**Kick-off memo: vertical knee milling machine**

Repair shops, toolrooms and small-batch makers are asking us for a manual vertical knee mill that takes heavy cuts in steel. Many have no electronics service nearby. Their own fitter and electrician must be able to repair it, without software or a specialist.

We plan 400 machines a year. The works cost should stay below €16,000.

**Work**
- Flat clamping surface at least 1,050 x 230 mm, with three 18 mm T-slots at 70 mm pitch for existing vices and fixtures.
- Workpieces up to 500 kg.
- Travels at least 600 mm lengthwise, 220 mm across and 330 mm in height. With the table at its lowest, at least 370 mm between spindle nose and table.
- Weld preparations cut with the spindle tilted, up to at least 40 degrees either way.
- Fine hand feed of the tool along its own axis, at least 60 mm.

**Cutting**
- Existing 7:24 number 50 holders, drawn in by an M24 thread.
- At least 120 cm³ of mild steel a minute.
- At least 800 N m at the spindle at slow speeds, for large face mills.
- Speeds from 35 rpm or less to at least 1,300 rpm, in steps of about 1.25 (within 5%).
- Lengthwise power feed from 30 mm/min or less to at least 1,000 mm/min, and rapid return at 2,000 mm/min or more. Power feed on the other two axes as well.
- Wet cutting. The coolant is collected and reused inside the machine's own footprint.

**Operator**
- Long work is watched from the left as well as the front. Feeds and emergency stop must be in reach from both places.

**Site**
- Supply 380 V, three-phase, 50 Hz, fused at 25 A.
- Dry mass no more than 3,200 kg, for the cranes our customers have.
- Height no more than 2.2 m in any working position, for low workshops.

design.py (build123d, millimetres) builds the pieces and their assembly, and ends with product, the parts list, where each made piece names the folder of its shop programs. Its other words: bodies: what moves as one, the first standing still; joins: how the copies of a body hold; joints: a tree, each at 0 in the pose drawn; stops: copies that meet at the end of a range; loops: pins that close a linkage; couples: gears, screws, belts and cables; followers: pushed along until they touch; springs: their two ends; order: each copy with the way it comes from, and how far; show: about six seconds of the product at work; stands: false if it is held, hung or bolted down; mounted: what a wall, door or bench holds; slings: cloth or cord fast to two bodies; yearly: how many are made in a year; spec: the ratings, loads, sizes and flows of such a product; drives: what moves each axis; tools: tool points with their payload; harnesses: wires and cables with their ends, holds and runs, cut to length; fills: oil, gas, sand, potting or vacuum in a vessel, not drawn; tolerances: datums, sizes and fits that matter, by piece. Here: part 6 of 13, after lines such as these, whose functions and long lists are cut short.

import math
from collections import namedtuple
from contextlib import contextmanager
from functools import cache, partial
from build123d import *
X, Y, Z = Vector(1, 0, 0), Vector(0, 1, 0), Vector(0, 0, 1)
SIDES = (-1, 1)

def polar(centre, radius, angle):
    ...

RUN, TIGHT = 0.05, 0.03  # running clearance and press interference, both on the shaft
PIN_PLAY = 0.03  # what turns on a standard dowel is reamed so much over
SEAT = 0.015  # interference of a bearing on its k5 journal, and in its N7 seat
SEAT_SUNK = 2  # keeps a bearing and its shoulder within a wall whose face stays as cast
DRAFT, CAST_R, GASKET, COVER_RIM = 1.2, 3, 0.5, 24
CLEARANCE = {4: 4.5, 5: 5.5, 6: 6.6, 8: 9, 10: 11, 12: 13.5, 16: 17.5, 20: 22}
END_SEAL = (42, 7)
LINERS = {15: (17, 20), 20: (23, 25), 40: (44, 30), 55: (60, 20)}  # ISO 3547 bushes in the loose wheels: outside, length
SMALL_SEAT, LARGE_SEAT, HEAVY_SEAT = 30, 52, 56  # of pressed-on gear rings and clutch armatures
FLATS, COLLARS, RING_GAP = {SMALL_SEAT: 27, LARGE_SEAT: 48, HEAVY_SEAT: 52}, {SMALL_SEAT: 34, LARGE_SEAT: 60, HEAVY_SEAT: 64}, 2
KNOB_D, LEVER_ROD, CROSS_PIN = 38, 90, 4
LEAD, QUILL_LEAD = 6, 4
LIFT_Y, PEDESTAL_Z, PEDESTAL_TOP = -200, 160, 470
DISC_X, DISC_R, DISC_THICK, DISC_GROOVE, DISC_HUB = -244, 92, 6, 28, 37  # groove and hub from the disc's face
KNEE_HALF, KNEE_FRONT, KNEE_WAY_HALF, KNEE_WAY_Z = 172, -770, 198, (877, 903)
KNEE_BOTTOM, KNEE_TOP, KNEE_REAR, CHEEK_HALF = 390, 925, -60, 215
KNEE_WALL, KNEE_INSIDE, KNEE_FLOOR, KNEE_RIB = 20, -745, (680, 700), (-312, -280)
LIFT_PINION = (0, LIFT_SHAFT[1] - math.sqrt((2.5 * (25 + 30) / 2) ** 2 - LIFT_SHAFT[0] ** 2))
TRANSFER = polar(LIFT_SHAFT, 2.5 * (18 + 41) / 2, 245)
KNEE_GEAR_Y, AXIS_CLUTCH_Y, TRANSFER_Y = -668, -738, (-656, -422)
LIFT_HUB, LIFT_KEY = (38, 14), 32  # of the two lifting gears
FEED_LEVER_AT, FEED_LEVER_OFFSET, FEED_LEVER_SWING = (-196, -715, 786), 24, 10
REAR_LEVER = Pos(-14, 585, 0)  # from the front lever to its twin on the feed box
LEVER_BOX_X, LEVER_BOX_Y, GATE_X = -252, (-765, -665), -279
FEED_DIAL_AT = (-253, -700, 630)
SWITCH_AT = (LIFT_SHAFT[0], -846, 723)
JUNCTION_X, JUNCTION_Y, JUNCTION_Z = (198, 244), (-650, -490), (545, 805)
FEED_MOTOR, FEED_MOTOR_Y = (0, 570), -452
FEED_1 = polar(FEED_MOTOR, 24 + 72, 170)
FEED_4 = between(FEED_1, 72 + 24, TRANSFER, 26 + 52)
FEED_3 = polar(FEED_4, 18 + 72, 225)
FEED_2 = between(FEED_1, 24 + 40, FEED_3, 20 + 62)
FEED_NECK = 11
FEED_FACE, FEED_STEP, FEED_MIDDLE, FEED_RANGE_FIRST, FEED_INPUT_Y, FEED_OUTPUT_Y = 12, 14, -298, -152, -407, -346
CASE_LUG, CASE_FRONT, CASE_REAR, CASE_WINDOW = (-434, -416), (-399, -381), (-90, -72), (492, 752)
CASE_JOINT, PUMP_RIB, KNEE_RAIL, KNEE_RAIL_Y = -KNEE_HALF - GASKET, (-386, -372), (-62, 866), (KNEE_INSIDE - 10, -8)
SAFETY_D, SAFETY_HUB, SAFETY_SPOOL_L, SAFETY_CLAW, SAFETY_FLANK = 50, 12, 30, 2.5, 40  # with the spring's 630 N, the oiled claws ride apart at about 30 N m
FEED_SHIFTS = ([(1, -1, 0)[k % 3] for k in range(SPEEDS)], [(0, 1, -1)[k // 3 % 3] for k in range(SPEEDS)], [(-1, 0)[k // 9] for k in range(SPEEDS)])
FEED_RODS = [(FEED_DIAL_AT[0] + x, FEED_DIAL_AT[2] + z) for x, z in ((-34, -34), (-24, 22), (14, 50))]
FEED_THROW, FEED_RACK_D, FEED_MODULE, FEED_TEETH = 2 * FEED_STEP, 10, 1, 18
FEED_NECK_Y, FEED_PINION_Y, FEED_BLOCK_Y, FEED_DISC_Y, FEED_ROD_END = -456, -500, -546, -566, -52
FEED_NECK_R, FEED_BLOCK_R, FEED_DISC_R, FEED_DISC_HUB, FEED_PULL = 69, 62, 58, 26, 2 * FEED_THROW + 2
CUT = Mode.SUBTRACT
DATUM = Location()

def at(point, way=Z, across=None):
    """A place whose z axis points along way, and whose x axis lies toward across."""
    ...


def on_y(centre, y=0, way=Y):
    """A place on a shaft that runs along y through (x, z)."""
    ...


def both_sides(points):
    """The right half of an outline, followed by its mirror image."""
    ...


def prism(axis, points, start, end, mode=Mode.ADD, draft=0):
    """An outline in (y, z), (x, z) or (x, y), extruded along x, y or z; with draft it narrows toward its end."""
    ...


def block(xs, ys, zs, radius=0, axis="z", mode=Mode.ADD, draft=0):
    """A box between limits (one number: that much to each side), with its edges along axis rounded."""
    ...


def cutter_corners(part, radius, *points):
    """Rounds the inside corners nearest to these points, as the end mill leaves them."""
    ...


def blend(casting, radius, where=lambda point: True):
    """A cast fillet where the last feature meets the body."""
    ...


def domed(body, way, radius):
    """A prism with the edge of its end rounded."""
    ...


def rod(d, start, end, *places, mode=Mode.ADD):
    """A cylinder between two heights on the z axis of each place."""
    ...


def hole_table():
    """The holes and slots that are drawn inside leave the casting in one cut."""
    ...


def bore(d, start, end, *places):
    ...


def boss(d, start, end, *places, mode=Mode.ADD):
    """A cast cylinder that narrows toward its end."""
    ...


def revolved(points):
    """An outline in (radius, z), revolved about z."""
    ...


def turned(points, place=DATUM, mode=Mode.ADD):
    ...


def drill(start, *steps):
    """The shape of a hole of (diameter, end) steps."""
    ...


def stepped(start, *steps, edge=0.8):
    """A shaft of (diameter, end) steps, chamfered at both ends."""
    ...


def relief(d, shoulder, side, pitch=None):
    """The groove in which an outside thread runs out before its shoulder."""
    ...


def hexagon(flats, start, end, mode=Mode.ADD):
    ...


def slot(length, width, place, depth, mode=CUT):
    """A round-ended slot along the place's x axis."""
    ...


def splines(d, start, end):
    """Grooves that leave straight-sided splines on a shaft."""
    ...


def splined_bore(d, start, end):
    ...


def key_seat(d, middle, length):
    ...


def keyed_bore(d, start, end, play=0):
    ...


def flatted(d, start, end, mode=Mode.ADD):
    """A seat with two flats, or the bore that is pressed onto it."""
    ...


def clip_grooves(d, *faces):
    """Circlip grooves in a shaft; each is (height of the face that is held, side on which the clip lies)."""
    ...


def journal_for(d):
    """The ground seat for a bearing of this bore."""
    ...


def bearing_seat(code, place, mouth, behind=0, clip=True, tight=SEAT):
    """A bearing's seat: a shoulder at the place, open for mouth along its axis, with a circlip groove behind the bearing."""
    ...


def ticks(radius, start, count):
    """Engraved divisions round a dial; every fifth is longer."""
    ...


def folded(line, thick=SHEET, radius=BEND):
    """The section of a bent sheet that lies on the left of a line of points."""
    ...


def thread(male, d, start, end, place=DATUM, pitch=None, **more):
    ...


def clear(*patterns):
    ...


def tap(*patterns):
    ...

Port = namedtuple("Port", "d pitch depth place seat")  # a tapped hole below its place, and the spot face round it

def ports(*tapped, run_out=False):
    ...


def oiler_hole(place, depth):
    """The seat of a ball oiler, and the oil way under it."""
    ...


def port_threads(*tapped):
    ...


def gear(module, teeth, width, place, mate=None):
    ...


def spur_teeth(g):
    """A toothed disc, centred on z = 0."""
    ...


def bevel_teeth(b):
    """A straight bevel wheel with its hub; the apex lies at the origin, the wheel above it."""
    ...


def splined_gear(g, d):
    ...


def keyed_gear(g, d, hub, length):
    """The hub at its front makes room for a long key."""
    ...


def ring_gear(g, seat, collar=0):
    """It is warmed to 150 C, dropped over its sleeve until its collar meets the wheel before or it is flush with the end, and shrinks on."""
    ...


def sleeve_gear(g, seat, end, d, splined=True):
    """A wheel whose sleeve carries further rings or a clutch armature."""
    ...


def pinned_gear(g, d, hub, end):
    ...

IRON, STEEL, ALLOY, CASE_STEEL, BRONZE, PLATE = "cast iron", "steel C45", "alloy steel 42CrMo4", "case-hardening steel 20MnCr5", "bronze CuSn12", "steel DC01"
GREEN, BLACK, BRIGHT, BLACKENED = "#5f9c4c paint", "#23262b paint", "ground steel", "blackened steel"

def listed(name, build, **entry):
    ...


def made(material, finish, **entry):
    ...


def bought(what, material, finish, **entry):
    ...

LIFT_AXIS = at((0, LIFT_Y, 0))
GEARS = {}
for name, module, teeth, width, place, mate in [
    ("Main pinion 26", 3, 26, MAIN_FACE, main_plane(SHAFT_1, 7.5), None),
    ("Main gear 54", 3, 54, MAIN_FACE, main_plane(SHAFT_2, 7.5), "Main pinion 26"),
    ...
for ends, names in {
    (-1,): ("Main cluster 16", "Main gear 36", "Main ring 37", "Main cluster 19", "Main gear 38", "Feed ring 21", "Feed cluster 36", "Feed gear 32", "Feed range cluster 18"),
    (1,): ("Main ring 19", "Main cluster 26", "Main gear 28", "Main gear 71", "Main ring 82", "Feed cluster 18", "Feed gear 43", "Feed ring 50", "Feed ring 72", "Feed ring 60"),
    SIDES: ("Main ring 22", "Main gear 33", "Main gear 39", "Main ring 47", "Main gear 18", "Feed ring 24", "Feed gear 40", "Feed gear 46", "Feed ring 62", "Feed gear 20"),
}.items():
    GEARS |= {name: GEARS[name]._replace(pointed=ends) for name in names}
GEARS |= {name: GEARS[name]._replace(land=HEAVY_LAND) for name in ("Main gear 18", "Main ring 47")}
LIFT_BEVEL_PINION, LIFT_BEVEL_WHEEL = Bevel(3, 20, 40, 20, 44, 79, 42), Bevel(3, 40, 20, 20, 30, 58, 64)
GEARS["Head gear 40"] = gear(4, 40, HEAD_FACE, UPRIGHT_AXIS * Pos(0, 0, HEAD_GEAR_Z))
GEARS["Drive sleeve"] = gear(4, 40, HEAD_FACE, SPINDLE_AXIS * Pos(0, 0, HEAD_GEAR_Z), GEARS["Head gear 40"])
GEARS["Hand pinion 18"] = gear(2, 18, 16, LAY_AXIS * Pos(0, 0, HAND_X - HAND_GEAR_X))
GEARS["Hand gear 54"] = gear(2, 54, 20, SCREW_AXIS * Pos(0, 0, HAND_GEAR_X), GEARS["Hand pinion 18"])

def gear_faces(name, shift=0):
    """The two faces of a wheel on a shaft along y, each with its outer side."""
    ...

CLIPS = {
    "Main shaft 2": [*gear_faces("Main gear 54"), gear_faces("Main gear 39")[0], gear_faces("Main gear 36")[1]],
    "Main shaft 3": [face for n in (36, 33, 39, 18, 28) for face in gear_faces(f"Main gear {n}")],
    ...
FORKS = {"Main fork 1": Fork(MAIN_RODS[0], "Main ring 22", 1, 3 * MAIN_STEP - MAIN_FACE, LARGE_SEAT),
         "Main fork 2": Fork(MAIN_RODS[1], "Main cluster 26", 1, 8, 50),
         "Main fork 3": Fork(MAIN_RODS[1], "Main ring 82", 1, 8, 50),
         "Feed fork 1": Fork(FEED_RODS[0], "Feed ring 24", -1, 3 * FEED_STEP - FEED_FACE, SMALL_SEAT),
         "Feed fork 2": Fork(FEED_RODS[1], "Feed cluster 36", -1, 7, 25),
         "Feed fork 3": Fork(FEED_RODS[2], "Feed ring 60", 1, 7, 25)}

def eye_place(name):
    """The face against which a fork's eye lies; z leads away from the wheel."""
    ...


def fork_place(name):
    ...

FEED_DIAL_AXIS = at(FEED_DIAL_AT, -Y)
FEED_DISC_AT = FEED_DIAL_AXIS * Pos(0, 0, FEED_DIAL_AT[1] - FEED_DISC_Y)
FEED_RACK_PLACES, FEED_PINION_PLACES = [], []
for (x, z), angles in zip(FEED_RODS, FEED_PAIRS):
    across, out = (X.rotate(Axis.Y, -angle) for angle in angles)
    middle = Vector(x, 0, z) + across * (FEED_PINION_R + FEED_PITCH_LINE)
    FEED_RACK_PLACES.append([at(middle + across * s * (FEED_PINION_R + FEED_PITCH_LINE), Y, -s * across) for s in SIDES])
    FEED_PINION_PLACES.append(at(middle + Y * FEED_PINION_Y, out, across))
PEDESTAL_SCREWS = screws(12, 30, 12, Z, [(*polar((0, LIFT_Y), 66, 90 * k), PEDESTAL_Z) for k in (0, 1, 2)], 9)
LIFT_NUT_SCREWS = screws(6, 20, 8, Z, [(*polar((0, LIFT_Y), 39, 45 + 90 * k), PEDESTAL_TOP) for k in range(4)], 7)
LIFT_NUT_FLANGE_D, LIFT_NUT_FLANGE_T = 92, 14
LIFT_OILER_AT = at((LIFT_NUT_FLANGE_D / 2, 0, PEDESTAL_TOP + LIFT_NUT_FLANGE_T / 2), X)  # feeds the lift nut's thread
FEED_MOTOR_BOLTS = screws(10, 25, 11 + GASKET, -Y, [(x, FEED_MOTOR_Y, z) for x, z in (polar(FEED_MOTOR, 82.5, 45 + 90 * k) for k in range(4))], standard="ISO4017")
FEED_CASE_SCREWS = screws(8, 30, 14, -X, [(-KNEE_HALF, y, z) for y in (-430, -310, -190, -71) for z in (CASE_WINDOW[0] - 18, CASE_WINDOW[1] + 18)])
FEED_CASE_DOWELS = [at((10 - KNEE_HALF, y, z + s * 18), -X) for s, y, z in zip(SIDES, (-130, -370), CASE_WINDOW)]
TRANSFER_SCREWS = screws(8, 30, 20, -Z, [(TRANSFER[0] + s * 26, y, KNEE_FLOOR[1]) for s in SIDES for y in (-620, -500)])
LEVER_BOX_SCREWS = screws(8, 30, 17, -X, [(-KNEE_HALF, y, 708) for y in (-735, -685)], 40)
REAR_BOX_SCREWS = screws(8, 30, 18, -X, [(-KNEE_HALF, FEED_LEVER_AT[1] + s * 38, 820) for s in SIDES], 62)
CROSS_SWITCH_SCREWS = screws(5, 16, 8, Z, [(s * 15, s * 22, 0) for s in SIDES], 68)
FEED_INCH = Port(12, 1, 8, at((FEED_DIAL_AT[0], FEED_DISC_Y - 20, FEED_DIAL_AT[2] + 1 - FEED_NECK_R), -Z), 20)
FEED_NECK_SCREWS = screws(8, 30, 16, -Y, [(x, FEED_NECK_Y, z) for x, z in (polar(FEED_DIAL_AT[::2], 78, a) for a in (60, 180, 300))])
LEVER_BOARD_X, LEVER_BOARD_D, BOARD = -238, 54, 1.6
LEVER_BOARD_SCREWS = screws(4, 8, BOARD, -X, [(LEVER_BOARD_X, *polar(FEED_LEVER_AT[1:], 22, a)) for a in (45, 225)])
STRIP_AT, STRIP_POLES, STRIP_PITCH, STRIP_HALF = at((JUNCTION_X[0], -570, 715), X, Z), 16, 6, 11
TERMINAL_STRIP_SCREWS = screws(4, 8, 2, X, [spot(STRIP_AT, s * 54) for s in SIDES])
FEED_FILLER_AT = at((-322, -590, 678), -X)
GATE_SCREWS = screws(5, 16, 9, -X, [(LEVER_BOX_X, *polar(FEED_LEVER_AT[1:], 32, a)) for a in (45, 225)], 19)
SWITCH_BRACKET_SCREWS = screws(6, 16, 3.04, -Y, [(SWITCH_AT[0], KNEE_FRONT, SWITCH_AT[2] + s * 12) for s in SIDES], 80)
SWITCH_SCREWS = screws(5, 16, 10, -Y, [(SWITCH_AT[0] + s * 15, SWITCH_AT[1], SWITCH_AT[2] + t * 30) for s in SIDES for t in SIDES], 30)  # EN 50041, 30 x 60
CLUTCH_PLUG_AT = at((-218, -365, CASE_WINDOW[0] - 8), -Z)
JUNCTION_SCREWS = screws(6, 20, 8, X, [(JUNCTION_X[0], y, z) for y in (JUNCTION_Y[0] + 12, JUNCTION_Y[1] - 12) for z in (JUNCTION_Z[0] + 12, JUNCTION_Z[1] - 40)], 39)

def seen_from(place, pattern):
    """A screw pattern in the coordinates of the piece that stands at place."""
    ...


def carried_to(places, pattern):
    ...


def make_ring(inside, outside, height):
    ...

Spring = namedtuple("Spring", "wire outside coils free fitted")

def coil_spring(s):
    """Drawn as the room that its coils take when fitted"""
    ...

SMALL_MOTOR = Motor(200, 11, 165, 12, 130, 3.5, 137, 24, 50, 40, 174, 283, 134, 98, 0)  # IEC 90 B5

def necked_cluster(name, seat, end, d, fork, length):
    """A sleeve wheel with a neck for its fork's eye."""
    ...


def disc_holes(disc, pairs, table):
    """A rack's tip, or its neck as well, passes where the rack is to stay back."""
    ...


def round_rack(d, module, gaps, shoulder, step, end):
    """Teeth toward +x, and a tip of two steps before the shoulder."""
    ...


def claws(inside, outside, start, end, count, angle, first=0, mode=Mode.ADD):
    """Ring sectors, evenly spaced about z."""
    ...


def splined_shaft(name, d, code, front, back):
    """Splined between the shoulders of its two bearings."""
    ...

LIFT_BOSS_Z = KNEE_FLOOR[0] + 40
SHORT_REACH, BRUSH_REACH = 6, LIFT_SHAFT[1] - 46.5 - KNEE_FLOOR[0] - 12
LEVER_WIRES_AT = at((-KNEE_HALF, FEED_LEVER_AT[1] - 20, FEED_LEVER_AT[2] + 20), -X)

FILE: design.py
CLIPS["Table feed shaft"] = gear_faces("Table feed gear 33")


def make_clutch_body(outside, length, d, closed):
    """Slip ring, coil and plate pack; in a closed clutch the outer plates' lugs turn with it."""
    with BuildPart() as body:
        stepped(0, (outside - 2, 8), (outside - 6, 10), (outside, length - 14), (outside - 11, length))
        if closed:
            claws(outside - 13, outside - 1, length - 12, length - 1, 4, 30)
        (keyed_bore if d == 40 else splined_bore)(d, 0, length)
    return body.part


def make_clutch_armature(outside, length, seat):
    """The slotted cup that takes the lugs."""
    with BuildPart() as armature:
        rod(outside, 0, length)
        claws(outside - 10, outside, -13, 0, 4, 59.5, 45)
        flatted(seat, 0, length, CUT)
    return armature.part


AXIS_CLUTCH, FEED_CLUTCH = (44, 16), (36, 9)  # lengths of body and armature
for title, what, outside, lengths, d, seat in [("Axis", "100 N m, bore 40", 95, AXIS_CLUTCH, 40, LARGE_SEAT),
                                               *[(use, "50 N m, spline 6x16x20", 82, FEED_CLUTCH, 20, SMALL_SEAT) for use in ("Feed", "Rapid")]]:
    entry = dict(bought=f"electromagnetic multi-plate clutch 24 V 37 W, {what}", material=STEEL, finish=BLACKENED)
    listed(f"{title} clutch body", partial(make_clutch_body, outside, lengths[0], d, title == "Feed"), **entry)
    listed(f"{title} clutch armature", partial(make_clutch_armature, outside, lengths[1], seat), **entry)


@made(ALLOY, "steel")
def make_lift_clutch_gear_41():
    return sleeve_gear(GEARS["Lift clutch gear 41"], LARGE_SEAT, -10 - AXIS_CLUTCH[1], LINERS[40][0], splined=False)


@made(ALLOY, "steel")
def make_cross_clutch_gear_50():
    return sleeve_gear(GEARS["Cross clutch gear 50"], LARGE_SEAT, -10 - AXIS_CLUTCH[1], LINERS[40][0], splined=False)


@made(ALLOY, "steel")
def make_table_feed_gear_33():
    return splined_gear(GEARS["Table feed gear 33"], 25)


@made(ALLOY, "steel")
def make_lift_gear_25():
    return keyed_gear(GEARS["Lift gear 25"], 25, *LIFT_HUB)


@made(ALLOY, "steel")
def make_lift_gear_30():
    return keyed_gear(GEARS["Lift gear 30"], 25, *LIFT_HUB)


SAFETY_KEY = -SAFETY_HUB - SAFETY_SPOOL_L / 2 - 1  # from the wheel's middle
SAFETY_SPOOL_AT = GEARS["Transfer gear 52"].place * Pos(0, 0, -SAFETY_HUB)
SAFETY_SPRING = Spring(4, 29, 4, 49, SAFETY_SPOOL_AT.position.Y - SAFETY_SPOOL_L - TRANSFER_Y[1])


@made(ALLOY, "steel")
def make_transfer_shaft():
    middle = FEED_OUTPUT_Y - KNEE_GEAR_Y
    with BuildPart() as shaft:
        spur_teeth(GEARS["Transfer shaft"])
        stepped(0, (26, TRANSFER_Y[0] - KNEE_GEAR_Y), (20, middle + 12))
        key_seat(20, middle + SAFETY_KEY, 28)
        clip_grooves(20, (middle + 8, 1))
    return shaft.part


def safety_claws(play=0):
    """A cross of ribs with sloping flanks, standing on z = 0."""
    high, slope = SAFETY_CLAW + 10 * play, math.tan(math.radians(SAFETY_FLANK))
    return [prism(axis, both_sides([(5 + play, 0), (5 + play - high * slope, high)]), -SAFETY_D, SAFETY_D, Mode.PRIVATE) for axis in "xy"]


@made(ALLOY, "steel")
def make_transfer_gear_52():
    """It runs loose on its shaft, and drives it through the claws of the safety spool."""
    with BuildPart() as wheel:
        spur_teeth(GEARS["Transfer gear 52"])
        rod(SAFETY_D, -SAFETY_HUB, 0)
        add([claw.moved(Pos(0, 0, -SAFETY_HUB)) for claw in safety_claws(RUN)], mode=CUT)
        bore(20 + RUN, -20, 20)
    return wheel.part


@made(ALLOY, "steel")
def make_safety_spool():
    with BuildPart() as spool:
        stepped(-SAFETY_SPOOL_L, (34, -8), (SAFETY_D, 0), edge=0.3)
        add([claw & Solid.make_cylinder(SAFETY_D / 2 - 1, SAFETY_CLAW) for claw in safety_claws()])
        bore(30, 0, SAFETY_CLAW)
        keyed_bore(20, -SAFETY_SPOOL_L, 0, RUN)
        bore(20 + RUN, -SAFETY_SPOOL_L, 0)
    return spool.part


@made("spring steel", "steel")
def make_safety_spring():
    return coil_spring(SAFETY_SPRING)


TRANSFER_CORE = 36


def transfer_bracket_casting():
    x, z = TRANSFER
    ys = (TRANSFER_Y[0] - 4, TRANSFER_Y[1] + 4)
    with BuildPart(mode=Mode.PRIVATE) as bracket:
        for s in SIDES:
            block((x, x + s * 36), ys, (KNEE_FLOOR[1] - 4, KNEE_FLOOR[1] + 20), 0, "x", draft=DRAFT)
            block((x, x + s * 27), ys, (KNEE_FLOOR[1] - 4, z + 27), 0, "x", draft=DRAFT)
    return bracket.part


@made(IRON, "cast iron")
def make_transfer_bracket():
    with BuildPart() as bracket:
        add(transfer_bracket_casting())
        block(300, TRANSFER_Y, (KNEE_FLOOR[1], KNEE_TOP), mode=Mode.INTERSECT)
        bore(TRANSFER_CORE, *TRANSFER_Y, on_y(TRANSFER))
        bore(42 - SEAT, 0, 12, on_y(TRANSFER, TRANSFER_Y[0]), on_y(TRANSFER, TRANSFER_Y[1], -Y))
        tap(TRANSFER_SCREWS)
    return bracket.part


# ---------------------------------------------------------------- lifting screw
LIFT_PINION_CLIP = (LIFT_Y - gear_faces("Lift gear 30", -LIFT_HUB[1])[0][0], 1)
LIFT_SCREW_CLIP = (LIFT_PINION[1] - LIFT_BEVEL_WHEEL.front, 1)
THRUST_Z = KNEE_FLOOR[0] - 13
LIFT_THREAD = (190, THRUST_Z - 20)


@made(CASE_STEEL, "steel")
def make_lift_bevel_pinion():
    with BuildPart() as pinion:
        bevel_teeth(LIFT_BEVEL_PINION)
        stepped(70, (25 - RUN, LIFT_PINION_CLIP[0] + 4))
        key_seat(25, LIFT_PINION_CLIP[0] - 10 - LIFT_HUB[1] / 2, LIFT_KEY)
        clip_grooves(25, LIFT_PINION_CLIP)
    return pinion.part


@made(CASE_STEEL, "steel")
def make_lift_bevel_wheel():
    with BuildPart() as wheel:
        bevel_teeth(LIFT_BEVEL_WHEEL)
        splined_bore(40, 0, LIFT_BEVEL_WHEEL.back)
    return wheel.part


@made(STEEL, BRIGHT, threads=[thread(True, 50, *LIFT_THREAD, pitch=LEAD)])
def make_lift_screw():
    top = LIFT_SCREW_CLIP[0] + 6
    with BuildPart() as screw:
        stepped(LIFT_THREAD[0], (50, LIFT_THREAD[1]), (42, THRUST_Z - 10), (59, THRUST_Z), (40 - RUN, LIFT_BOSS_Z - 12), (32, LIFT_BOSS_Z - 4), (40 - RUN, top))  # Tr50x6
        splines(40, LIFT_BOSS_Z - 4, top)
        clip_grooves(40, LIFT_SCREW_CLIP)
    return screw.part


THRUST = dict(bought="axial ball bearing, bore 40, outside 60, height 13, 63 kN static", material="bearing steel 100Cr6", finish=BRIGHT)
listed("Thrust bearing shaft washer", partial(make_ring, 40, 59.6, 9), grams=76, **THRUST)  # with its balls
listed("Thrust bearing housing washer", partial(make_ring, 42, 60, 4), grams=44, **THRUST)


@made(BRONZE, "bronze", threads=[thread(False, 50, PEDESTAL_TOP - 70, PEDESTAL_TOP + LIFT_NUT_FLANGE_T, pitch=LEAD)])
def make_lift_nut():
    with BuildPart() as nut:
        stepped(PEDESTAL_TOP - 70, (65 - RUN, PEDESTAL_TOP), (LIFT_NUT_FLANGE_D, PEDESTAL_TOP + LIFT_NUT_FLANGE_T))
        bore(50, 0, 600)
        oiler_hole(LIFT_OILER_AT, 25)
        clear(seen_from(LIFT_AXIS, LIFT_NUT_SCREWS))
    return nut.part


PEDESTAL_CORE = 58


def pedestal_casting():
    flange = PEDESTAL_Z + PEDESTAL_SCREWS.grip
    return revolved([(PEDESTAL_CORE / 2, PEDESTAL_Z), (82, PEDESTAL_Z), (82, flange, 3), (46, flange, 8), (46, PEDESTAL_TOP), (PEDESTAL_CORE / 2, PEDESTAL_TOP)])


@made(IRON, GREEN)
def make_pedestal():
    with BuildPart() as pedestal:
        add(pedestal_casting())
        bore(65, PEDESTAL_TOP - 80, PEDESTAL_TOP)
        clear(seen_from(LIFT_AXIS, PEDESTAL_SCREWS))
        tap(seen_from(LIFT_AXIS, LIFT_NUT_SCREWS))
    return pedestal.part


# ---------------------------------------------------------------- feed gearbox
FEED_BRUSHES = [on_y(FEED_4, FEED_OUTPUT_Y + s * 14) * Rot(0, 0, -170) * at((40, 0, 0), X) for s in SIDES]  # rapid, feed
FEED_CASE_PORTS = [Port(16, 1.5, 12, CLUTCH_PLUG_AT, 0), *[Port(12, 1.5, 12, place * Pos(0, 0, SHORT_REACH + 12), 0) for place in FEED_BRUSHES]]
FEED_OIL_WAY = (FEED_DIAL_AT[0], FEED_DIAL_AT[2] - 52)
CASE_FLANGE = [(FEED_MOTOR_Y - 2, CASE_WINDOW[0] - 30, 12), (KNEE_REAR - 2, CASE_WINDOW[0] - 30, 12), (KNEE_REAR - 2, 832, 12),
               (LEVER_BOX_Y[0] + REAR_LEVER.position.Y, 832, 6), (LEVER_BOX_Y[0] + REAR_LEVER.position.Y, CASE_WINDOW[1] + 30, 6), (FEED_MOTOR_Y - 2, CASE_WINDOW[1] + 30, 12)]


def neck_flange(start, end):
    """Where the selector's neck meets the case."""
    rod(2 * FEED_NECK_R, start, end, on_y(FEED_DIAL_AT[::2]))
    for place in FEED_NECK_SCREWS.places:
        inward = (Vector(FEED_DIAL_AT[0], FEED_NECK_Y, FEED_DIAL_AT[2]) - place.position).normalized()
        slot(42, 22, at(place.position + inward * 10 + Y * (start - FEED_NECK_Y), Y, inward), end - start, Mode.ADD)


def feed_case_casting():
    low, high = CASE_WINDOW
    wall = [(-200, low + 4), (-110, low + 4), (-68, 520, 20), (-68, 612, 20), (-118, 696, 20), (-200, 700)]
    tub = [(-171, low + 4), (-185, low + 4), (-250, 535, 40), (-300, 570, 20), (-300, 645, 20), (-225, 720, 40), (-185, high - 3), (-171, high - 3)]
    with BuildPart(mode=Mode.PRIVATE) as case:
        prism("x", CASE_FLANGE, -KNEE_HALF - FEED_CASE_SCREWS.grip, CASE_JOINT)
        prism("y", [(CASE_JOINT, low - 8), (-188, low - 8), (-256, 526, 50), (-310, 563, 30), (-310, 650, 30), (-232, 728, 50), (-188, high + 8), (CASE_JOINT, high + 8)], CASE_LUG[0] - 12, CASE_REAR[1])
        neck_flange(FEED_NECK_Y, CASE_LUG[0] + 4)
        rod(30, -34, 0, CLUTCH_PLUG_AT)
        # Inside and behind
        rod(24, CASE_REAR[1], FEED_ROD_END + FEED_THROW + 10, *map(on_y, FEED_RODS))
        rod(END_SEAL[0] + 12, 0, END_SEAL[1], on_y(FEED_3, CASE_REAR[1]))  # this shaft ends outside the knee, under a seal
        for ys in ((CASE_LUG[1], CASE_FRONT[0]), (CASE_FRONT[1], CASE_REAR[0])):
            prism("y", tub, *ys, CUT)
        for ys in (CASE_FRONT, CASE_REAR):
            prism("y", wall, *ys)
        block((-215, FEED_4[0] + 25), CASE_LUG, (FEED_4[1] - 25, FEED_4[1] + 25), 24, "y")
        bore(88, *CASE_FRONT, on_y(FEED_4))
        block((FEED_4[0], -60), CASE_FRONT, (FEED_4[1] - 44, high), mode=CUT)
        add(Solid.make_box(88, 52, 12).moved(FEED_BRUSHES[0] * Pos(-12, -12, 6)))  # carries the brushes
    return case.part


@made(IRON, GREEN, threads=[*port_threads(*FEED_CASE_PORTS), *[thread(False, 8, -13, 0, REAR_LEVER * place) for place in REAR_BOX_SCREWS.places]])
def make_feed_case():
    with BuildPart() as case:
        add(feed_case_casting())
        with hole_table():
            for shaft in (FEED_1, FEED_2, FEED_3, FEED_4):
                wall, floor = CASE_LUG if shaft == FEED_4 else CASE_FRONT, feed_front(shaft) - 11
                bearing_seat(6202, on_y(shaft, floor), wall[1] - floor, floor - wall[0], clip=False)
                bearing_seat(6202, on_y(shaft, CASE_REAR[0]), 18, tight=0)
                bore(30.5, *wall, on_y(shaft))
            bore(END_SEAL[0], 0, END_SEAL[1], on_y(FEED_3, CASE_REAR[1]))
            for rod_place, counter in FEED_RACK_PLACES:
                bore(FEED_RACK_D, FEED_NECK_Y, FEED_ROD_END + FEED_THROW + 3, rod_place)
                bore(FEED_RACK_D + 1, FEED_NECK_Y, FEED_NECK_Y + FEED_THROW - 3, counter)
            bore(12, FEED_NECK_Y, CASE_LUG[1], on_y(FEED_OIL_WAY))
            bore(14.5, -42, 0, CLUTCH_PLUG_AT)
            bore(10, -14, 0, REAR_LEVER * LEVER_WIRES_AT)
            ports(*FEED_CASE_PORTS)
            tap(carried_to([REAR_LEVER], REAR_BOX_SCREWS), FEED_NECK_SCREWS)
            bore(8, 0, 30, *FEED_CASE_DOWELS)
            clear(FEED_CASE_SCREWS)
    return case.part


@made("card", "card")
def make_feed_case_gasket():
    flat = lambda place: Pos(place.position.Y, place.position.Z, 0)
    with BuildPart() as gasket:
        prism("z", CASE_FLANGE, 0, GASKET)
        block((CASE_LUG[0] - 3, CASE_REAR[1] + 3), CASE_WINDOW, (0, GASKET), 4, mode=CUT)
        bore(10, 0, GASKET, *map(flat, [*FEED_CASE_SCREWS.places, *FEED_CASE_DOWELS, *carried_to([REAR_LEVER], REAR_BOX_SCREWS).places, REAR_LEVER * LEVER_WIRES_AT]))
    return gasket.part


@made("card", "card")
def make_feed_motor_gasket():
    with BuildPart() as gasket:
        with BuildSketch():
            Circle(SMALL_MOTOR.flange / 2)
            Circle(SMALL_MOTOR.spigot / 2 + 0.5, mode=CUT)
            with PolarLocations(SMALL_MOTOR.circle / 2, 4, 45):
                Circle(CLEARANCE[FEED_MOTOR_BOLTS.d] / 2, mode=CUT)
        extrude(amount=GASKET)
    return gasket.part


def make_clutch_brush(reach):
    with BuildPart() as brush:
        stepped(0, (6, 3), (9, reach), (12, reach + 12), (14, reach + 22), edge=0.5)
    return brush.part


for name, reach in (("Short brush", SHORT_REACH), ("Long brush", BRUSH_REACH)):
    listed(name, partial(make_clutch_brush, reach), bought=f"sprung wire-mesh brush for a clutch's slip ring in oil, M12 x 1.5, reach {reach:.0f}, 3 A", material="brass", finish="brass",
           threads=[thread(True, 12, reach, reach + 12, pitch=1.5)])


def feed_front(shaft):
    """The inner face of a feed shaft's front bearing."""
    return CASE_LUG[1] if shaft == FEED_4 else CASE_FRONT[1] - SEAT_SUNK


PUMP_STUB_PIN = at((0, 0, 12), Y)


@made(ALLOY, "steel", threads=[thread(False, 6, 12, 21, at((0, 0, -20), -X))])
def make_feed_pinion_24():
    with BuildPart() as pinion:
        spur_teeth(GEARS["Feed pinion 24"])
        rod(42, -34, 18)
        keyed_bore(24, -34, 18)
        bore(6, 0, 25, at((0, 0, -20), -X))
        bore(CROSS_PIN, -25, 25, PUMP_STUB_PIN)
    return pinion.part


@made(STEEL, BRIGHT)
def make_pump_stub():
    """Carries the feed motor's shaft on into the oil pump."""
    face = PUMP_RIB[1] - FEED_INPUT_Y
    with BuildPart() as stub:
        stepped(6, (24, 18), (14, face + 16))
        block((5, 8), 8, (face, face + 16), mode=CUT)
        bore(CROSS_PIN, -25, 25, PUMP_STUB_PIN)
    return stub.part


@made(ALLOY, "steel")
def make_feed_gear_72():
    return pinned_gear(GEARS["Feed gear 72"], 15, 28, -18)


@made(ALLOY, "steel")
def make_rapid_gear_24():
    return sleeve_gear(GEARS["Rapid gear 24"], SMALL_SEAT, RAPID_FACE - FEED_INPUT_Y, LINERS[15][0], splined=False)


@made(ALLOY, "steel")
def make_feed_gear_43():
    return splined_gear(GEARS["Feed gear 43"], 20)


@made(ALLOY, "steel")
def make_feed_gear_40():
    return splined_gear(GEARS["Feed gear 40"], 20)


@made(ALLOY, "steel")
def make_feed_gear_46():
    return splined_gear(GEARS["Feed gear 46"], 20)


@made(ALLOY, "steel")
def make_feed_gear_20():
    return splined_gear(GEARS["Feed gear 20"], 20)


@made(ALLOY, "steel")
def make_feed_gear_32():
    return splined_gear(GEARS["Feed gear 32"], 20)


@made(ALLOY, "steel")
def make_feed_output_26():
    return splined_gear(GEARS["Feed output 26"], 20)


@made(ALLOY, "steel")
def make_feed_cluster_18():
    return sleeve_gear(GEARS["Feed cluster 18"], SMALL_SEAT, -4 * FEED_STEP - FEED_FACE / 2, 20)


@made(ALLOY, "steel")
def make_feed_cluster_36():
    return necked_cluster("Feed cluster 36", SMALL_SEAT, 2 * FEED_STEP + FEED_FACE / 2, 20, "Feed fork 2", FEED_NECK)


@made(ALLOY, "steel")
def make_feed_range_cluster_18():
    return necked_cluster("Feed range cluster 18", SMALL_SEAT, FEED_STEP + FEED_FACE / 2, 20, "Feed fork 3", FEED_NECK)


@made(ALLOY, "steel")
def make_feed_sleeve_30():
    return sleeve_gear(GEARS["Feed sleeve 30"], SMALL_SEAT, FEED_CLUTCH_FACE - FEED_RANGE_FIRST - 3 * FEED_STEP, LINERS[20][0], splined=False)


@made(ALLOY, "steel")
def make_feed_ring_24():
    return ring_gear(GEARS["Feed ring 24"], SMALL_SEAT, RING_GAP)


@made(ALLOY, "steel")
def make_feed_ring_21():
    return ring_gear(GEARS["Feed ring 21"], SMALL_SEAT)


@made(ALLOY, "steel")
def make_feed_ring_62():
    return ring_gear(GEARS["Feed ring 62"], SMALL_SEAT, -RING_GAP)


@made(ALLOY, "steel")
def make_feed_ring_50():
    return ring_gear(GEARS["Feed ring 50"], SMALL_SEAT, -RING_GAP)


@made(ALLOY, "steel")
def make_feed_ring_60():
    return ring_gear(GEARS["Feed ring 60"], SMALL_SEAT, -RING_GAP)


@made(ALLOY, "steel")
def make_feed_ring_72():
    return ring_gear(GEARS["Feed ring 72"], SMALL_SEAT, 3 * FEED_STEP - FEED_FACE)


@made(STEEL, BRIGHT)
def make_feed_shaft_1():
    front, back = feed_front(FEED_1), CASE_REAR[0]
    with BuildPart() as shaft:
        stepped(FEED_INPUT_Y - 18, (journal_for(15), front), (20 - RUN, back), (journal_for(15), back + 11))
        splines(20, front, back)
        clip_grooves(20, *CLIPS["Feed shaft 1"])
        bore(CROSS_PIN, -10, 10, at((0, 0, FEED_INPUT_Y - 12), X))
    return shaft.part


@made(STEEL, BRIGHT)
def make_feed_shaft_2():
    return splined_shaft("Feed shaft 2", 20, 6202, feed_front(FEED_2), CASE_REAR[0])


@made(STEEL, BRIGHT)
def make_feed_shaft_3():
    return splined_shaft("Feed shaft 3", 20, 6202, feed_front(FEED_3), CASE_REAR[0])


RAPID_FACE, FEED_CLUTCH_FACE = (FEED_OUTPUT_Y + s * (10 + FEED_CLUTCH[0]) for s in SIDES)


@made(STEEL, BRIGHT)
def make_feed_shaft_4():
    with BuildPart() as shaft:
        stepped(CASE_LUG[1] - 11, (journal_for(15), RAPID_FACE), (20 - RUN, FEED_CLUTCH_FACE - 8), (15, FEED_CLUTCH_FACE), (20 - RUN, CASE_REAR[0]), (journal_for(15), CASE_REAR[0] + 11))
        splines(20, RAPID_FACE, FEED_CLUTCH_FACE)
        clip_grooves(20, gear_faces("Feed sleeve 30", RUN)[1])
    return shaft.part


FEED_FORK_HUB, FEED_FORK_L = 18, 30
FEED_FORK_PINS = [fork_place(f"Feed fork {n}") * at((0, 0, FORKS[f"Feed fork {n}"].width - FEED_FORK_L / 2), way) for n, way in ((1, (-1, 2, 0)), (2, Y), (3, Y))]


FEED_FORK_BENDS = ([(FEED_3[0] - 8, FEED_3[1] + 27), (FEED_2[0], FEED_2[1] + 62)], [], [])  # each arm's way round the wheels, in (x, z)


def feed_fork_casting(n, stock=0):
    """The rod's axis is z, and the eye lies toward +x. Arm and hub hang from a flat back."""
    name = f"Feed fork {n}"
    f, place = FORKS[name], fork_place(name)
    line = [Vector(), *[(place.inverse() * Pos(x, place.position.Y, z)).position for x, z in FEED_FORK_BENDS[n - 1]], (place.inverse() * eye_place(name)).position]
    back = f.width - RUN + stock
    with BuildPart(mode=Mode.PRIVATE) as fork:
        with BuildSketch(Plane.XY.offset(back)) as arm:
            for a, b in zip(line, line[1:]):
                SlotCenterPoint((a + b) / 2, b, FEED_FORK_HUB - 4)
            with Locations(line[-1]):
                Circle(f.eye / 2 + 5)
            fillet([v for v in arm.vertices() if abs((Vector(v) - line[-1]).length - f.eye / 2 - 5) < 0.01 and v.X < line[-1].X], 8)
        extrude(-arm.sketch.face(), back - RUN + stock, taper=DRAFT)
        boss(FEED_FORK_HUB, back, f.width - FEED_FORK_L + RUN - stock)
    return fork.part


def feed_fork(n):
    name = f"Feed fork {n}"
    f, place = FORKS[name], fork_place(name)
    with BuildPart() as fork:
        add(feed_fork_casting(n))
        bore(f.eye + 2 * RUN, 0, f.width, place.inverse() * eye_place(name))
        bore(FEED_RACK_D, -FEED_FORK_L, f.width)
        bore(CROSS_PIN, -12, 12, place.inverse() * FEED_FORK_PINS[n - 1])
    return fork.part


@made(IRON, "cast iron")
def make_feed_fork_1():
    return feed_fork(1)


@made(IRON, "cast iron")
def make_feed_fork_2():
    return feed_fork(2)


@made(IRON, "cast iron")
def make_feed_fork_3():
    return feed_fork(3)


FEED_RACK_GAPS = [FEED_PINION_Y + k * math.pi * FEED_MODULE for k in range(-11, 12)]
FEED_SELECTOR_PINION = gear(FEED_MODULE, FEED_TEETH, FEED_RACK_D - 0.5, DATUM)


@made(ALLOY, BRIGHT)
def make_feed_fork_rod():
    with BuildPart() as rack:
        round_rack(FEED_RACK_D, FEED_MODULE, FEED_RACK_GAPS, FEED_DISC_Y + RUN + FEED_THROW, FEED_THROW, FEED_ROD_END)
        bore(CROSS_PIN, -6, 6, *[pair[0].inverse() * pin for pair, pin in zip(FEED_RACK_PLACES, FEED_FORK_PINS)])
    return rack.part


@made(ALLOY, BRIGHT)
def make_feed_counter_rack():
    with BuildPart() as rack:
        round_rack(FEED_RACK_D, FEED_MODULE, FEED_RACK_GAPS, FEED_DISC_Y + RUN + FEED_THROW, FEED_THROW, FEED_NECK_Y - 6)
    return rack.part


@made(ALLOY, "steel")
def make_feed_selector_pinion():
    with BuildPart() as pinion:
        spur_teeth(FEED_SELECTOR_PINION)
        bore(10, -FEED_RACK_D, FEED_RACK_D)
    return pinion.part


FEED_PIVOTS = [place * Pos(0, 0, -FEED_RACK_D / 2) for place in FEED_PINION_PLACES]
FEED_BLOCK_AT = on_y(FEED_DIAL_AT[::2])


@made(IRON, "cast iron", threads=[thread(False, 8, -15, 0, FEED_BLOCK_AT.inverse() * place) for place in FEED_PIVOTS])
def make_feed_rack_block():
    local = lambda *places: [FEED_BLOCK_AT.inverse() * place for place in places]
    with BuildPart() as body:
        stepped(FEED_BLOCK_Y, (2 * FEED_BLOCK_R - RUN, FEED_NECK_Y))
        bore(20, FEED_BLOCK_Y, FEED_NECK_Y)
        bore(FEED_RACK_D, FEED_BLOCK_Y, FEED_NECK_Y, *local(*sum(FEED_RACK_PLACES, [])))
        bore(12, FEED_BLOCK_Y, FEED_NECK_Y, *local(on_y(FEED_OIL_WAY)))
        add([drill(-17.5, (6.8, -15), (8, 0), (21, 2 * FEED_BLOCK_R)).moved(place) for place in local(*FEED_PIVOTS)], mode=CUT)
    return body.part


FEED_DISC_PIN, FEED_KNOB_PINS = at((0, 0, FEED_DISC_HUB - 8), X), (22, 37)
FEED_DETENT = FEED_DIAL_AXIS * at((-11.5, 0, -25), -X)
FEED_NECK_PORTS = [Port(24, 1.5, 14, FEED_FILLER_AT, 0), Port(8, 1.25, 36, FEED_DETENT * Pos(0, 0, 33.5), 0)]


@made(STEEL, BLACKENED)
def make_feed_disc():
    with BuildPart() as disc:
        stepped(0, (2 * FEED_DISC_R, DISC_THICK), (28, FEED_DISC_HUB), edge=0.5)
        bore(20, 0, FEED_DISC_HUB)
        bore(CROSS_PIN, -15, 15, FEED_DISC_PIN)
        disc_holes(FEED_DISC_AT, FEED_RACK_PLACES, FEED_SHIFTS)
    return disc.part


def feed_neck_casting():
    with BuildPart(mode=Mode.PRIVATE) as neck:
        turned([(0, FEED_DIAL_AT[1]), (FEED_NECK_R, FEED_DIAL_AT[1], 4), (FEED_NECK_R, FEED_NECK_Y), (0, FEED_NECK_Y)], FEED_BLOCK_AT)
        neck_flange(FEED_NECK_Y - FEED_NECK_SCREWS.grip, FEED_NECK_Y)
        block((FEED_FILLER_AT.position.X, -205), (-620, -530), (640, 726), 22, "y")
        blend(neck, CAST_R)
        front = FEED_DISC_Y - FEED_DISC_HUB - FEED_PULL
        turned([(0, front), (FEED_BLOCK_R - 2, front, 8), (FEED_BLOCK_R - 2, FEED_NECK_Y), (0, FEED_NECK_Y)], FEED_BLOCK_AT, CUT)
    return neck.part


@made(IRON, GREEN, threads=port_threads(*FEED_NECK_PORTS, FEED_INCH))
def make_feed_neck():
    with BuildPart() as neck:
        add(feed_neck_casting())
        bore(2 * FEED_BLOCK_R, FEED_BLOCK_Y, FEED_NECK_Y, FEED_BLOCK_AT)
        bore(20, FEED_DIAL_AT[1], FEED_BLOCK_Y, FEED_BLOCK_AT)
        bore(22.5, -70, 0, FEED_FILLER_AT)
        bore(10, 33.5, FEED_NECK_R, FEED_DETENT)
        ports(*FEED_NECK_PORTS, FEED_INCH)
        bore(FEED_INCH.d, -12, 0, FEED_INCH.place)
        clear(FEED_NECK_SCREWS)
    return neck.part


@made(STEEL, BLACKENED)
def make_feed_selector_shaft():
    groove = (FEED_DIAL_AXIS.inverse() * FEED_DETENT).position.Z
    with BuildPart() as shaft:
        stepped(FEED_DIAL_AT[1] - FEED_NECK_Y + 4, (20 - RUN, 30), (16, 60))
        turned([(r, groove + z) for z, r in both_sides([(2.45, 10.4), (0.8, 8.75)])], mode=CUT)  # its detent keeps the disc home
        bore(CROSS_PIN, -10, 10, *[at((0, 0, z), X) for z in FEED_KNOB_PINS], FEED_DIAL_AXIS.inverse() * FEED_DISC_AT * FEED_DISC_PIN)
    return shaft.part


@made("aluminium 6061-T6", BLACK)
def make_feed_dial():
    with BuildPart() as disc:
        turned([(10, 0.1), (65, 0.1), (65, 10), (14, 16), (14, 30), (10, 30)])
        bore(CROSS_PIN, -15, 15, at((0, 0, FEED_KNOB_PINS[0]), X))
        ticks(65, 0.1, 18)
    return disc.part


def feed_knob_casting():
    with BuildPart(mode=Mode.PRIVATE) as knob:
        with BuildSketch(Plane.XY.offset(46)):
            Circle(52)
            with PolarLocations(49, 12):
                Circle(7)  # grip lobes
        extrude(amount=12, taper=2)
        turned([(0, 30), (14, 30), (14.5, 46, 4), (50, 46), (50, 58), (38, 65, 6), (34, 65, 3), (22, 80, 22), (0, 80)])
    return knob.part


@made("aluminium A356", "black paint")
def make_feed_knob():
    with BuildPart() as knob:
        add(feed_knob_casting())
        bore(16, 30, 61)
        bore(CROSS_PIN, -15, 15, at((0, 0, FEED_KNOB_PINS[1]), X))
    return knob.part


# ---------------------------------------------------------------- cross and vertical feed lever, crank switch, junction box
FEED_LEVER_AXIS = at(FEED_LEVER_AT, -X)
FEED_LEVER_L, DETENT_R, NOTCH_FLOOR, DISC_SPRING_ROOM, LEVER_WIRE_WAY = 216, 16, 5, 0.8, 26


GIMBAL_DETENTS = [Pos(FEED_LEVER_AT) * Pos(0, s * 12, 0) for s in SIDES]  # the first holds neutral, the second up and down
CROSS_DETENT, CROSS_NOTCH, GIMBAL_ROOF = 12, 3.5, 20  # a third ball, in the gimbal, drops into the lever's tail in the cross feed's neutral
CROSS_BALL_AT = Pos(-CROSS_DETENT, 0, 5 + math.sqrt(2.5**2 - (CROSS_NOTCH / 2) ** 2))
LEVER_BOARD_AT = FEED_LEVER_AXIS * Pos(0, 0, FEED_LEVER_AT[0] - LEVER_BOARD_X)
LEVER_BOARD_PADS, LEVER_BOARD_SLOT, LEVER_SWITCH_BACK = (-14, -14), (31, 21), 3.7  # the switches' pins stand so far behind the slot
LEVER_BOX_THREADS = [*[thread(False, 8, GIMBAL_ROOF, 43, place) for place in GIMBAL_DETENTS], *[thread(False, 4, -6, 0, place) for place in LEVER_BOARD_SCREWS.places]]


def gimbal_room():
    _, y, z = FEED_LEVER_AT
    block((LEVER_BOARD_X + 6, -KNEE_HALF), (y - 18, y + 18), (z - 20, z + GIMBAL_ROOF), 4, "x", CUT)
    block((FEED_LEVER_AT[0] - 2 * CROSS_DETENT, -KNEE_HALF), (y - 5.5, y + 5.5), (z, z + 39.5), 1, "x", CUT)  # for the gimbal's own plunger


def gimbal_holes():
    add(drill(70, (LEVER_BOARD_D + 1, FEED_LEVER_AT[0] - LEVER_BOARD_X), (32, 30)).moved(FEED_LEVER_AXIS), mode=CUT)
    bore(14, -60, 42, at(FEED_LEVER_AT, Y))
    bore(8, 0, 60, *GIMBAL_DETENTS)
    bore(4, -6, 0, *LEVER_BOARD_SCREWS.places)
    bore(14, -6, 0, LEVER_BOARD_AT * Pos(LEVER_BOARD_PADS))
    bore(14, -3, 0, *[LEVER_BOARD_AT * Pos(0, s * (LEVER_BOARD_SLOT[0] / 2 + LEVER_SWITCH_BACK)) for s in SIDES])  # clear of the soldered pins
    tap(GATE_SCREWS)

def lever_box_casting(rear=False):
    with BuildPart(mode=Mode.PRIVATE) as box:
        if rear:
            prism("y", [(-KNEE_HALF, 761), (-214, 761, 6), (-240, 744, 6), (LEVER_BOX_X, 744), (LEVER_BOX_X, 832), (-KNEE_HALF, 832)], *LEVER_BOX_Y)
        else:
            prism("y", [(-KNEE_HALF, 690), (-214, 690, 10), (-220, 724, 12), (LEVER_BOX_X, 742, 22), (LEVER_BOX_X, 830, 12), (-KNEE_HALF, 830)], *LEVER_BOX_Y)
            fillet([e for e in box.edges().group_by(Axis.Y)[0] if e.center().X < -KNEE_HALF - 1], 7)
            turned([(0, -56), (15, -56, 3), (18, -49), (0, -49)], at(FEED_LEVER_AT, Y))
        gimbal_room()
        rod(LEVER_WIRE_WAY, 0, -LEVER_BOARD_X - KNEE_HALF - 6, LEVER_WIRES_AT * Pos(3, 3, 0), mode=CUT)  # way for the wires
    return box.part


@made(IRON, GREEN, threads=LEVER_BOX_THREADS)
def make_lever_box():
    with BuildPart() as box:
        add(lever_box_casting())
        gimbal_holes()
        clear(LEVER_BOX_SCREWS)
    return box.part


@made(IRON, GREEN, threads=LEVER_BOX_THREADS)
def make_rear_lever_box():
    """Drawn in the place of the front one."""
    with BuildPart() as box:
        add(lever_box_casting(rear=True))
        gimbal_holes()
        clear(REAR_BOX_SCREWS)
    return box.part


@made("FR4", "green plastic")
def make_lever_board():
    """Four switches stand round the lever."""
    with BuildPart() as board:
        rod(LEVER_BOARD_D, 0, BOARD)
        slot(*LEVER_BOARD_SLOT, Rot(0, 0, 90), BOARD)
        bore(4.3, 0, BOARD, *seen_from(LEVER_BOARD_AT, LEVER_BOARD_SCREWS).places)
    return board.part


@bought("enclosed leverless limit switch for the cross travel, magnetic dry contact, NC, 24 V DC 5 A", "aluminium", "#2c4a30 paint", grams=320)
def make_cross_limit_switch():
    with BuildPart() as switch:
        block(24, 31, (0, 76), 6)
        clear(CROSS_SWITCH_SCREWS)
    return switch.part


@bought("screw terminal strip, 16 poles, 2.5 mm2, 500 V, with a partition after the motor's four", "pa6", "grey plastic", grams=60)
def make_terminal_strip():
    with BuildPart() as strip:
        block(59, STRIP_HALF, (0, TERMINAL_STRIP_SCREWS.grip), 3)
        block(STRIP_POLES * STRIP_PITCH / 2 + 1, STRIP_HALF, (0, 17))
        bore(4.5, 14, 17, *[Pos((k - (STRIP_POLES - 1) / 2) * STRIP_PITCH, s * 5, 0) for k in range(STRIP_POLES) for s in SIDES])
        clear(seen_from(STRIP_AT, TERMINAL_STRIP_SCREWS))
    return strip.part


@made(STEEL, BLACKENED)
def make_lever_gate():
    """Its crossed slots let the lever choose one axis at a time."""
    near, far = FEED_LEVER_AT[0] - LEVER_BOX_X, FEED_LEVER_AT[0] - GATE_X
    swing = math.radians(FEED_LEVER_SWING)
    with BuildPart() as gate:
        turned([(0, near), (40, near), (40, near + 10), (38, far, 4), (0, far)])  # a plain land for the jaws
        bore(48, near, far - 3)
        for arm, angle in ((far - FEED_LEVER_OFFSET, 0), (far, 90)):
            slot(2 * (arm * math.tan(swing) + 7 / math.cos(swing)), 14.2, Pos(0, 0, near) * Rot(0, 0, angle), far)
        clear(seen_from(FEED_LEVER_AXIS, GATE_SCREWS))
    return gate.part


@made(STEEL, BLACKENED, threads=[thread(False, 8, 5 + DISC_SPRING_ROOM, 12, Pos(-CROSS_DETENT, 0, 0))])
def make_lever_gimbal():
    with BuildPart() as gimbal:
        rod(2 * DETENT_R, -17.9, 17.9, on_y((0, 0)))
        block((-FEED_LEVER_OFFSET - 9, 0), 12, 12)
        cutter_corners(gimbal, 6.5, *[(-10.6, 0, s * 12) for s in SIDES])
        block((-40, 4.2 - CROSS_DETENT), 20, (-5, 5 + DISC_SPRING_ROOM), mode=CUT)
        bore(8, 0, DETENT_R, Pos(-CROSS_DETENT, 0, 0))
        bore(14 + PIN_PLAY, -20, 20, on_y((0, 0)))
        bore(6, -12, 12, Pos(-FEED_LEVER_OFFSET, 0, 0))
        for s, swings in zip(SIDES, ([0], [-FEED_LEVER_SWING, FEED_LEVER_SWING])):  # notches
            bore(5.1, s * NOTCH_FLOOR, s * 20, *[on_y(polar((0, 0), DETENT_R + 1.55, 90 + swing)) for swing in swings])
    return gimbal.part


@made(STEEL, "chrome", threads=[thread(True, 10, FEED_LEVER_L + 3, FEED_LEVER_L + 14)])
def make_feed_lever():
    with BuildPart() as lever:
        stepped(CROSS_DETENT - 3, (14, FEED_LEVER_L), (10, FEED_LEVER_L + 14))
        relief(10, FEED_LEVER_L, 1)
        for s in SIDES:
            block(8, (s * 5, s * 8), (0, FEED_LEVER_OFFSET + 13), mode=CUT)
        bore(6 + PIN_PLAY, -8, 8, at((0, 0, FEED_LEVER_OFFSET), Y))
        bore(CROSS_NOTCH, -8, 8, at((0, 0, CROSS_DETENT), Y))
    return lever.part


@bought("disc spring DIN 2093 A 12.5 x 6.2 x 0.7, 600 N at 0.2", "spring steel", BLACKENED, flexible=True)
def make_disc_spring():
    """Its friction keeps the lever thrown in the cross feed."""
    with BuildPart() as spring:
        turned([(3.1, 0), (6.25, 0.3), (6.25, 1), (3.1, 0.7)])
    return spring.part


PLUNGER_NAME = "ball plunger M8 x 30, slot, steel, 40 to 60 N"


@bought(PLUNGER_NAME, "mild steel", BLACKENED, threads=[thread(True, 8, -1, 29)])
def make_plunger_body():
    with BuildPart() as body:
        stepped(-1, (8, 29), edge=0.5)
        bore(5.05, -1, 4)
        block(0.6, 4, (27, 29), mode=CUT)
    return body.part


@bought(PLUNGER_NAME, "bearing steel 100Cr6", "steel")
def make_plunger_ball():
    with BuildPart() as ball:
        Sphere(2.5)
    return ball.part


SWITCH_NAME, SWITCH_PLACE = "metal limit switch EN 50041 with roller plunger, 1 NC, 24 V DC 6 A", at(SWITCH_AT, -Y)


@made(PLATE, BLACK)
def make_switch_bracket():
    x, y, z = SWITCH_AT
    with BuildPart() as bracket:
        prism("z", folded([(x - 20, y), (x + 28, y), (x + 28, KNEE_FRONT), (x - 20, KNEE_FRONT)], SWITCH_BRACKET_SCREWS.grip, 3), z - 38, z + 38)
        block((x - 30, x + 30), (y + 30, KNEE_FRONT), (z - 38, 699), mode=CUT)
        block((x - 30, x + 30), (y + 12, KNEE_FRONT), (z + 22, z + 38), mode=CUT)
        clear(SWITCH_BRACKET_SCREWS)
        bore(5, -4, 0, *SWITCH_SCREWS.places)
    return bracket.part


SWITCH_PORT = at((0, -36, 20), -Y)


@bought(SWITCH_NAME, "zinc", "#e6dfc8 paint", grams=225, threads=[thread(False, 16, -10, 0, SWITCH_PORT, 1.5)])
def make_crank_switch_body():
    with BuildPart() as body:
        block(20, 36, (0, 40), 3)
        prism("z", both_sides([(16, 36), (16, 46), (11, 48), (11, 55)]), 4, 36)
        bore(9.1, 43, 55, at((0, 0, 20), Y))
        bore(16, -10, 0, SWITCH_PORT)
        clear(seen_from(SWITCH_PLACE, SWITCH_SCREWS))
    return body.part


@bought(SWITCH_NAME, "stainless steel 304", "steel", grams=10)
def make_crank_switch_plunger():
    with BuildPart() as plunger:
        rod(9, 48, 61, at((0, 0, 20), Y))
        rod(8, -1.5, 1.5, at((0, 61, 20), X))
    return plunger.part


ELBOW_PLACES = [at((221, JUNCTION_Y[0], 582), -Y, -Z), at((JUNCTION_X[1], -570, 778), X, -Z)]
ELBOW_MOUTH, FITTING_L = at((42, 0, 16.5), X), 28


def junction_box_casting():
    with BuildPart(mode=Mode.PRIVATE) as box:
        add(domed(block(JUNCTION_X, JUNCTION_Y, JUNCTION_Z, 8, "x", Mode.PRIVATE, DRAFT), X, 4))
        room = block((JUNCTION_X[0], JUNCTION_X[1] - 7), (JUNCTION_Y[0] + 22, JUNCTION_Y[1] - 22), (JUNCTION_Z[0] + 8, JUNCTION_Z[1] - 8), 10, "x", Mode.PRIVATE, DRAFT)
        add(domed(room, X, 2), mode=CUT)
    return box.part


@made("aluminium A356", GREEN, threads=[thread(False, 25, -7, 0, place, 1.5) for place in ELBOW_PLACES])
def make_junction_box():
    with BuildPart() as box:
        add(junction_box_casting())
        bore(25, -25, 0, *ELBOW_PLACES)
        clear(JUNCTION_SCREWS)
    return box.part


@bought("angled hybrid plug M40, IP67, 3 + PE poles of 630 V 16 A with leading earth, 12 signal poles in a separate chamber, with conduit adapter and wall socket M25 x 1.5",
        "pa6", "black plastic", threads=[thread(True, 25, -7, 0, pitch=1.5)])
def make_elbow_plug():
    with BuildPart() as elbow:
        turned([(0, -7), (12.5, -7), (12.5, 0), (22.5, 0), (22.5, 34, 9), (0, 34)])
        rod(31, -42, 0, ELBOW_MOUTH)
        bore(19, -7, 0)
    return elbow.part


def make_fitting(d, flats, hole, depth):
    with BuildPart() as fitting:
        stepped(-9, (d, 1), (flats - 1, FITTING_L))
        hexagon(flats, 0, 6)
        bore(hole, -9, depth)
    return fitting.part
